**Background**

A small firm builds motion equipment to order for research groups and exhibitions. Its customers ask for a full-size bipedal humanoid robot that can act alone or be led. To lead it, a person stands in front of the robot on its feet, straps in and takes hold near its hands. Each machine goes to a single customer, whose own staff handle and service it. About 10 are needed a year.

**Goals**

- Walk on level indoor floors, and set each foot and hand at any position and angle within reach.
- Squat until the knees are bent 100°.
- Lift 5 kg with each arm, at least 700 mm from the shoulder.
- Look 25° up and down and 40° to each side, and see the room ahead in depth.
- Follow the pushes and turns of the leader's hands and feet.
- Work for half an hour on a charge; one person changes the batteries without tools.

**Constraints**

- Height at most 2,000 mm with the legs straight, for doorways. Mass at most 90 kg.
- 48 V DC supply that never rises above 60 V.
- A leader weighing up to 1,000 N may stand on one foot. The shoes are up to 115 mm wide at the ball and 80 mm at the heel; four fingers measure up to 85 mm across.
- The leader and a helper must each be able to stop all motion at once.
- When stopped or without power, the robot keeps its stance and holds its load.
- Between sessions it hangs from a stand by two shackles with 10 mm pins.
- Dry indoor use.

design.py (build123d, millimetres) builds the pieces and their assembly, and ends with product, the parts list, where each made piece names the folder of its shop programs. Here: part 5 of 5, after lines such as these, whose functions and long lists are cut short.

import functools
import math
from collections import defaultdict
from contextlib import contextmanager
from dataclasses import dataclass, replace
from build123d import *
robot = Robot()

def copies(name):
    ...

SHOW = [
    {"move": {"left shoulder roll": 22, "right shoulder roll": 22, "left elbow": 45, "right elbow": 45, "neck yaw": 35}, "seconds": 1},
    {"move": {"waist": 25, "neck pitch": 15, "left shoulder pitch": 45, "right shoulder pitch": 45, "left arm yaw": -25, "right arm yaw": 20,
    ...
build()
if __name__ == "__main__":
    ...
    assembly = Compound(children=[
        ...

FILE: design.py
        *copies("ISO4762 M2.5x12"),  # ISO4762 M2.5x12
        *copies("Battery box"),  # Battery box
        *copies("Wide grommet"),  # Wide grommet
        *copies("Battery pack"),  # Battery pack
        *copies("Battery pad"),  # Battery pad
        *copies("Battery lid"),  # Battery lid
        *copies("Thumb screw"),  # Thumb screw
        *copies("Battery plug"),  # Battery plug
        *copies("Hip cage"),  # Hip cage
        *copies("Hip plate"),  # Hip plate
        *copies("Bearing CRBH6013 inner"),  # Bearing CRBH6013 inner
        *copies("Bearing CRBH6013 outer"),  # Bearing CRBH6013 outer
        *copies("Leg dowel"),  # Leg dowel
        *copies("Leg cable clip"),  # Leg cable clip
        *copies("ISO7380 M4x8"),  # ISO7380 M4x8
        *copies("ISO4762 M6x25"),  # ISO4762 M6x25
        *copies("Hip cheek"),  # Hip cheek
        *copies("Bearing 6004 inner"),  # Bearing 6004 inner
        *copies("Bearing 6004 outer"),  # Bearing 6004 outer
        *copies("Hip housing"),  # Hip housing
        *copies("Reducer 25 i160 case"),  # Reducer 25 i160 case
        *copies("Reducer 25 i160 output"),  # Reducer 25 i160 output
        *copies("Wave generator 25 i160"),  # Wave generator 25 i160
        *copies("Hip cap left"),  # Hip cap left
        *copies("Hip cap plate"),  # Hip cap plate
        *copies("Hip crank left"),  # Hip crank left
        *copies("ISO4762 M6x16"),  # ISO4762 M6x16
        *copies("ISO4762 M8x20"),  # ISO4762 M8x20
        *copies("Thigh left"),  # Thigh left
        *copies("Knee cover left"),  # Knee cover left
        *copies("Thigh strip"),  # Thigh strip
        *copies("Thigh inlay"),  # Thigh inlay
        *copies("Bearing 6002 inner"),  # Bearing 6002 inner
        *copies("Bearing 6002 outer"),  # Bearing 6002 outer
        *copies("Bearing spacer"),  # Bearing spacer
        *copies("Thigh lug"),  # Thigh lug
        *copies("ISO4762 M5x20"),  # ISO4762 M5x20
        *copies("Hip cross"),  # Hip cross
        *copies("Hip roll shaft"),  # Hip roll shaft
        *copies("Thigh yoke"),  # Thigh yoke
        *copies("Thigh pad"),  # Thigh pad
        *copies("ISO4762 M3x10"),  # ISO4762 M3x10
        *copies("Shank beam"),  # Shank beam
        *copies("Shank dowel"),  # Shank dowel
        *copies("Shank side left"),  # Shank side left
        *copies("Braked motor"),  # Braked motor
        *copies("Braked motor shaft"),  # Braked motor shaft
        *copies("Reducer 20 i100 case"),  # Reducer 20 i100 case
        *copies("Reducer 20 i100 output"),  # Reducer 20 i100 output
        *copies("Wave generator 20 i100"),  # Wave generator 20 i100
        *copies("Elbow input shaft"),  # Elbow input shaft
        *copies("Ankle bearing plate"),  # Ankle bearing plate
        *copies("ISO4762 M4x45"),  # ISO4762 M4x45
        *copies("Ankle belt"),  # Ankle belt
        *copies("ISO4762 M5x16"),  # ISO4762 M5x16
        *copies("Ankle crank"),  # Ankle crank
        *copies("ISO4762 M6x14"),  # ISO4762 M6x14
        *copies("Crank cap"),  # Crank cap
        *copies("Shank lid"),  # Shank lid
        *copies("ISO4762 M2.5x16"),  # ISO4762 M2.5x16
        *copies("Shank bridge"),  # Shank bridge
        *copies("Bridge strip"),  # Bridge strip
        *copies("Knee link"),  # Knee link
        *copies("Link bush"),  # Link bush
        *copies("Shank side right"),  # Shank side right
        *copies("Shank strip"),  # Shank strip
        *copies("Shank guard"),  # Shank guard
        *copies("Link pin"),  # Link pin
        *copies("Pin washer"),  # Pin washer
        *copies("ISO7380 M6x12"),  # ISO7380 M6x12
        *copies("Ankle cross"),  # Ankle cross
        *copies("Shim"),  # Shim
        *copies("Knee pin"),  # Knee pin
        *copies("Pin cap"),  # Pin cap
        *copies("Ankle bracket"),  # Ankle bracket
        *copies("Foot plate"),  # Foot plate
        *copies("Rod post"),  # Rod post
        *copies("Foot sensor"),  # Foot sensor
        *copies("Pedal"),  # Pedal
        *copies("ISO4762 M5x12"),  # ISO4762 M5x12
        *copies("Pedal pad"),  # Pedal pad
        *copies("Ankle strap"),  # Ankle strap
        *copies("Toe strap"),  # Toe strap
        *copies("ISO7380 M5x10"),  # ISO7380 M5x10
        *copies("Strap nut"),  # Strap nut
        *copies("Release pin"),  # Release pin
        *copies("Release tag"),  # Release tag
        *copies("Sole"),  # Sole
        *copies("Ankle rod"),  # Ankle rod
        *copies("Lock nut"),  # Lock nut
        *copies("Rod end"),  # Rod end
        *copies("Rod ball"),  # Rod ball
        *copies("ISO7380 M8x30"),  # ISO7380 M8x30
        *copies("Ankle cover"),  # Ankle cover
        *copies("Knee crank"),  # Knee crank
        *copies("Crank pin"),  # Crank pin
        *copies("Hip cap right"),  # Hip cap right
        *copies("Hip crank right"),  # Hip crank right
        *copies("Hip rod"),  # Hip rod
        *copies("ISO4762 M8x35"),  # ISO4762 M8x35
        *copies("Hip cover"),  # Hip cover
        *copies("Thigh right"),  # Thigh right
        *copies("Knee cover right"),  # Knee cover right
        *copies("Pelvis plate"),  # Pelvis plate
        *copies("Neck side cover"),  # Neck side cover
        *copies("Pan actuator"),  # Pan actuator
        *copies("Pan output"),  # Pan output
        *copies("Neck post"),  # Neck post
        *copies("Head bar"),  # Head bar
        *copies("Depth camera"),  # Depth camera
        *copies("Camera window"),  # Camera window
        *copies("Camera ring"),  # Camera ring
        *copies("Wide camera"),  # Wide camera
        *copies("Wide camera lens"),  # Wide camera lens
        *copies("ISO4762 M3x16"),  # ISO4762 M3x16
        *copies("Head shell"),  # Head shell
        *copies("Upper fin left"),  # Upper fin left
        *copies("Fin accent"),  # Fin accent
        *copies("Lower fin left"),  # Lower fin left
        *copies("Upper fin right"),  # Upper fin right
        *copies("Lower fin right"),  # Lower fin right
        *copies("ISO4762 M4x14"),  # ISO4762 M4x14
        *copies("Shoulder bracket"),  # Shoulder bracket
        *copies("Shoulder plate"),  # Shoulder plate
        *copies("Medium housing"),  # Medium housing
        *copies("Medium stator"),  # Medium stator
        *copies("Medium rotor shaft"),  # Medium rotor shaft
        *copies("Medium rotor"),  # Medium rotor
        *copies("Medium cable tube"),  # Medium cable tube
        *copies("ISO4762 M4x35"),  # ISO4762 M4x35
        *copies("Small brake body"),  # Small brake body
        *copies("Small brake hub"),  # Small brake hub
        *copies("Medium cap"),  # Medium cap
        *copies("Elbow bracket left"),  # Elbow bracket left
        *copies("Elbow motor plate"),  # Elbow motor plate
        *copies("Elbow shell left"),  # Elbow shell left
        *copies("Elbow pod lid left"),  # Elbow pod lid left
        *copies("Elbow belt"),  # Elbow belt
        *copies("Elbow belt cover"),  # Elbow belt cover
        *copies("Forearm left"),  # Forearm left
        *copies("Arm cable clip"),  # Arm cable clip
        *copies("Wrist motor plate"),  # Wrist motor plate
        *copies("Wrist motor"),  # Wrist motor
        *copies("Wrist motor shaft"),  # Wrist motor shaft
        *copies("Wrist shell left"),  # Wrist shell left
        *copies("Wrist belt"),  # Wrist belt
        *copies("Wrist belt cover"),  # Wrist belt cover
        *copies("Forearm inlay left"),  # Forearm inlay left
        *copies("ISO7380 M3x8"),  # ISO7380 M3x8
        *copies("Wrist hub"),  # Wrist hub
        *copies("Wrist dowel"),  # Wrist dowel
        *copies("Wrist sleeve"),  # Wrist sleeve
        *copies("Wrist housing"),  # Wrist housing
        *copies("Grip plate left"),  # Grip plate left
        *copies("Grip sensor"),  # Grip sensor
        *copies("ISO4762 M4x12"),  # ISO4762 M4x12
        *copies("Grip left"),  # Grip left
        *copies("Red button"),  # Red button
        *copies("Yellow button"),  # Yellow button
        *copies("Stub"),  # Stub
        *copies("Shoulder inlay"),  # Shoulder inlay
        *copies("ISO7380 M3x6"),  # ISO7380 M3x6
        *copies("Elbow bracket right"),  # Elbow bracket right
        *copies("Elbow shell right"),  # Elbow shell right
        *copies("Elbow pod lid right"),  # Elbow pod lid right
        *copies("Forearm right"),  # Forearm right
        *copies("Wrist shell right"),  # Wrist shell right
        *copies("Forearm inlay right"),  # Forearm inlay right
        *copies("Grip plate right"),  # Grip plate right
        *copies("Grip right"),  # Grip right
    ])
    product = {
        "name": "ETH-01 humanoid robot and full-body exoskeleton",
        "yearly": 10,
        "pieces": robot.sheets,
        "bodies": robot.bodies,
        # On shafts, stators, magnets, pulleys, the nose bearings' outer rings and the hip yaw's bearing "glue" is retaining compound, and flats carry the torque of hubs; every screw in metal has medium thread locker
        "joins": robot.joins,
        #   it narrows the hip's roll evenly, from its full range at -5 and 75 degrees of pitch to 12 each way at -25 and 95, and on to 3 at 108; and the ankle's near the ends of its pitch
        #   with the toes fully down the ankle cranks meet their lugs, before a rod meets its bracket
        "joints": robot.joints,
        "loops": robot.loops,
        "couples": robot.couples,
        "stops": robot.stops,
        # Rated is the motor's torque x ratio x 0.7, within the reducer's average torque; peak is the driver's limit, within the reducer's peak
        # A linkage's leverage changes with its angle, and these are the figures of the standing pose
        #   knee: 140 Nm at the crank x 0.86; from 0.42 straight to 0.98 fully bent
        #   hip: 140 Nm at each crank x 1.43 in pitch and 1.32 in roll
        #   ankle: 47 Nm at each crank x 1.58 in pitch and 1.21 in roll
        "drives": robot.drives,
        "tools": robot.tools,
        "carries": [{"on": ["Pedal-1", "Pedal-2"], "newtons": 1000}],  # a wearer
        # Rails
        #   48 V packs: two 10 Ah packs, each with its own limiter for parallel use, an XT60 plug and a 30 A fuse of 58 V
        #   48 V drives: from the packs through two 100 A contactors in series, after a precharge through a relay and 4.7 ohm; fused 30 A a leg, 20 A an arm, 15 A waist, 5 A neck
        #   what the motors feed back goes into the packs; over 57 V, as with full packs or open contactors, a chopper burns it in the 4.7 ohm resistor
        #   12 V, 3 A: the power board's converter, ahead of the contactors, through a 2 A fuse and the main switch; the computer
        #   5 V, 3 A: the computer's USB; the three cameras and the inertial unit
        #   12 V, 1 A and 3.3 V, 2 A: made on each driver board for its gates and its logic
        # Loads; a limb's cable carries 48 V (2.5 mm2 a leg, 1.5 mm2 an arm) and its own CAN bus, with a spliced branch to each driver, so that no board passes another's current
        #   each bus is terminated on the power board and in the force sensor or pan actuator at its end; one driver serves all axes, and sockets that an axis doesn't need stay empty
        #   waist motor, brake and two encoders: the driver in its drum, on the waist cable
        #   hip yaw, two hip cranks and knee, each with brake and two encoders: the driver in each drum, on the leg cable
        #   two ankle motors, each with brake and multi-turn absolute encoder: two drivers in the shank beam, on the leg cable, by a lead each
        #   foot force sensor: the end of the leg cable
        #   shoulder pitch and roll, arm yaw and wrist roll, each with brake and two encoders: the driver in each drum, on the arm cable
        #   elbow and wrist pitch motors, each with brake and multi-turn absolute encoder: the driver in each pod, on the arm cable, by a lead each
        #   grip force sensor: the end of the arm cable; the yellow button: its input; the red button: a pair of the arm cable, in the contactors' coil loop
        #   neck pitch motor, brake and encoder: the driver in its pod, on the neck cable; neck yaw: its own driver, on the pan lead
        #   cameras: three USB leads through the neck; inertial unit: a USB lead; computer: a plug on the power board
        #   stop button: one contact in each contactor's coil, on the stop cable; the second feeds the precharge relay too; it or a red button cuts the drives, and the brakes close
        #   contactors: a heavy lead and a coil lead each; the computer reads their auxiliary contacts and closes neither while one is welded
        #   thermal switch on the brake resistor: in the contactors' coil loop
        #   main switch: in the converter's feed, on the switch lead; off, it lets the contactors drop
        # Motor and brake leads are soldered to their driver; the other cables end in keyed plugs, fitted after threading, of which the drivers' bus plugs and the packs' are drawn
        "cables": robot.cables,
        "order": robot.order,
        "balances": True,  # switched off, the brakes hold its pose, and it hangs in its stand by the two eyes
        "show": SHOW,
        "spec": {"grams": 90000, "volts": 48},
    }
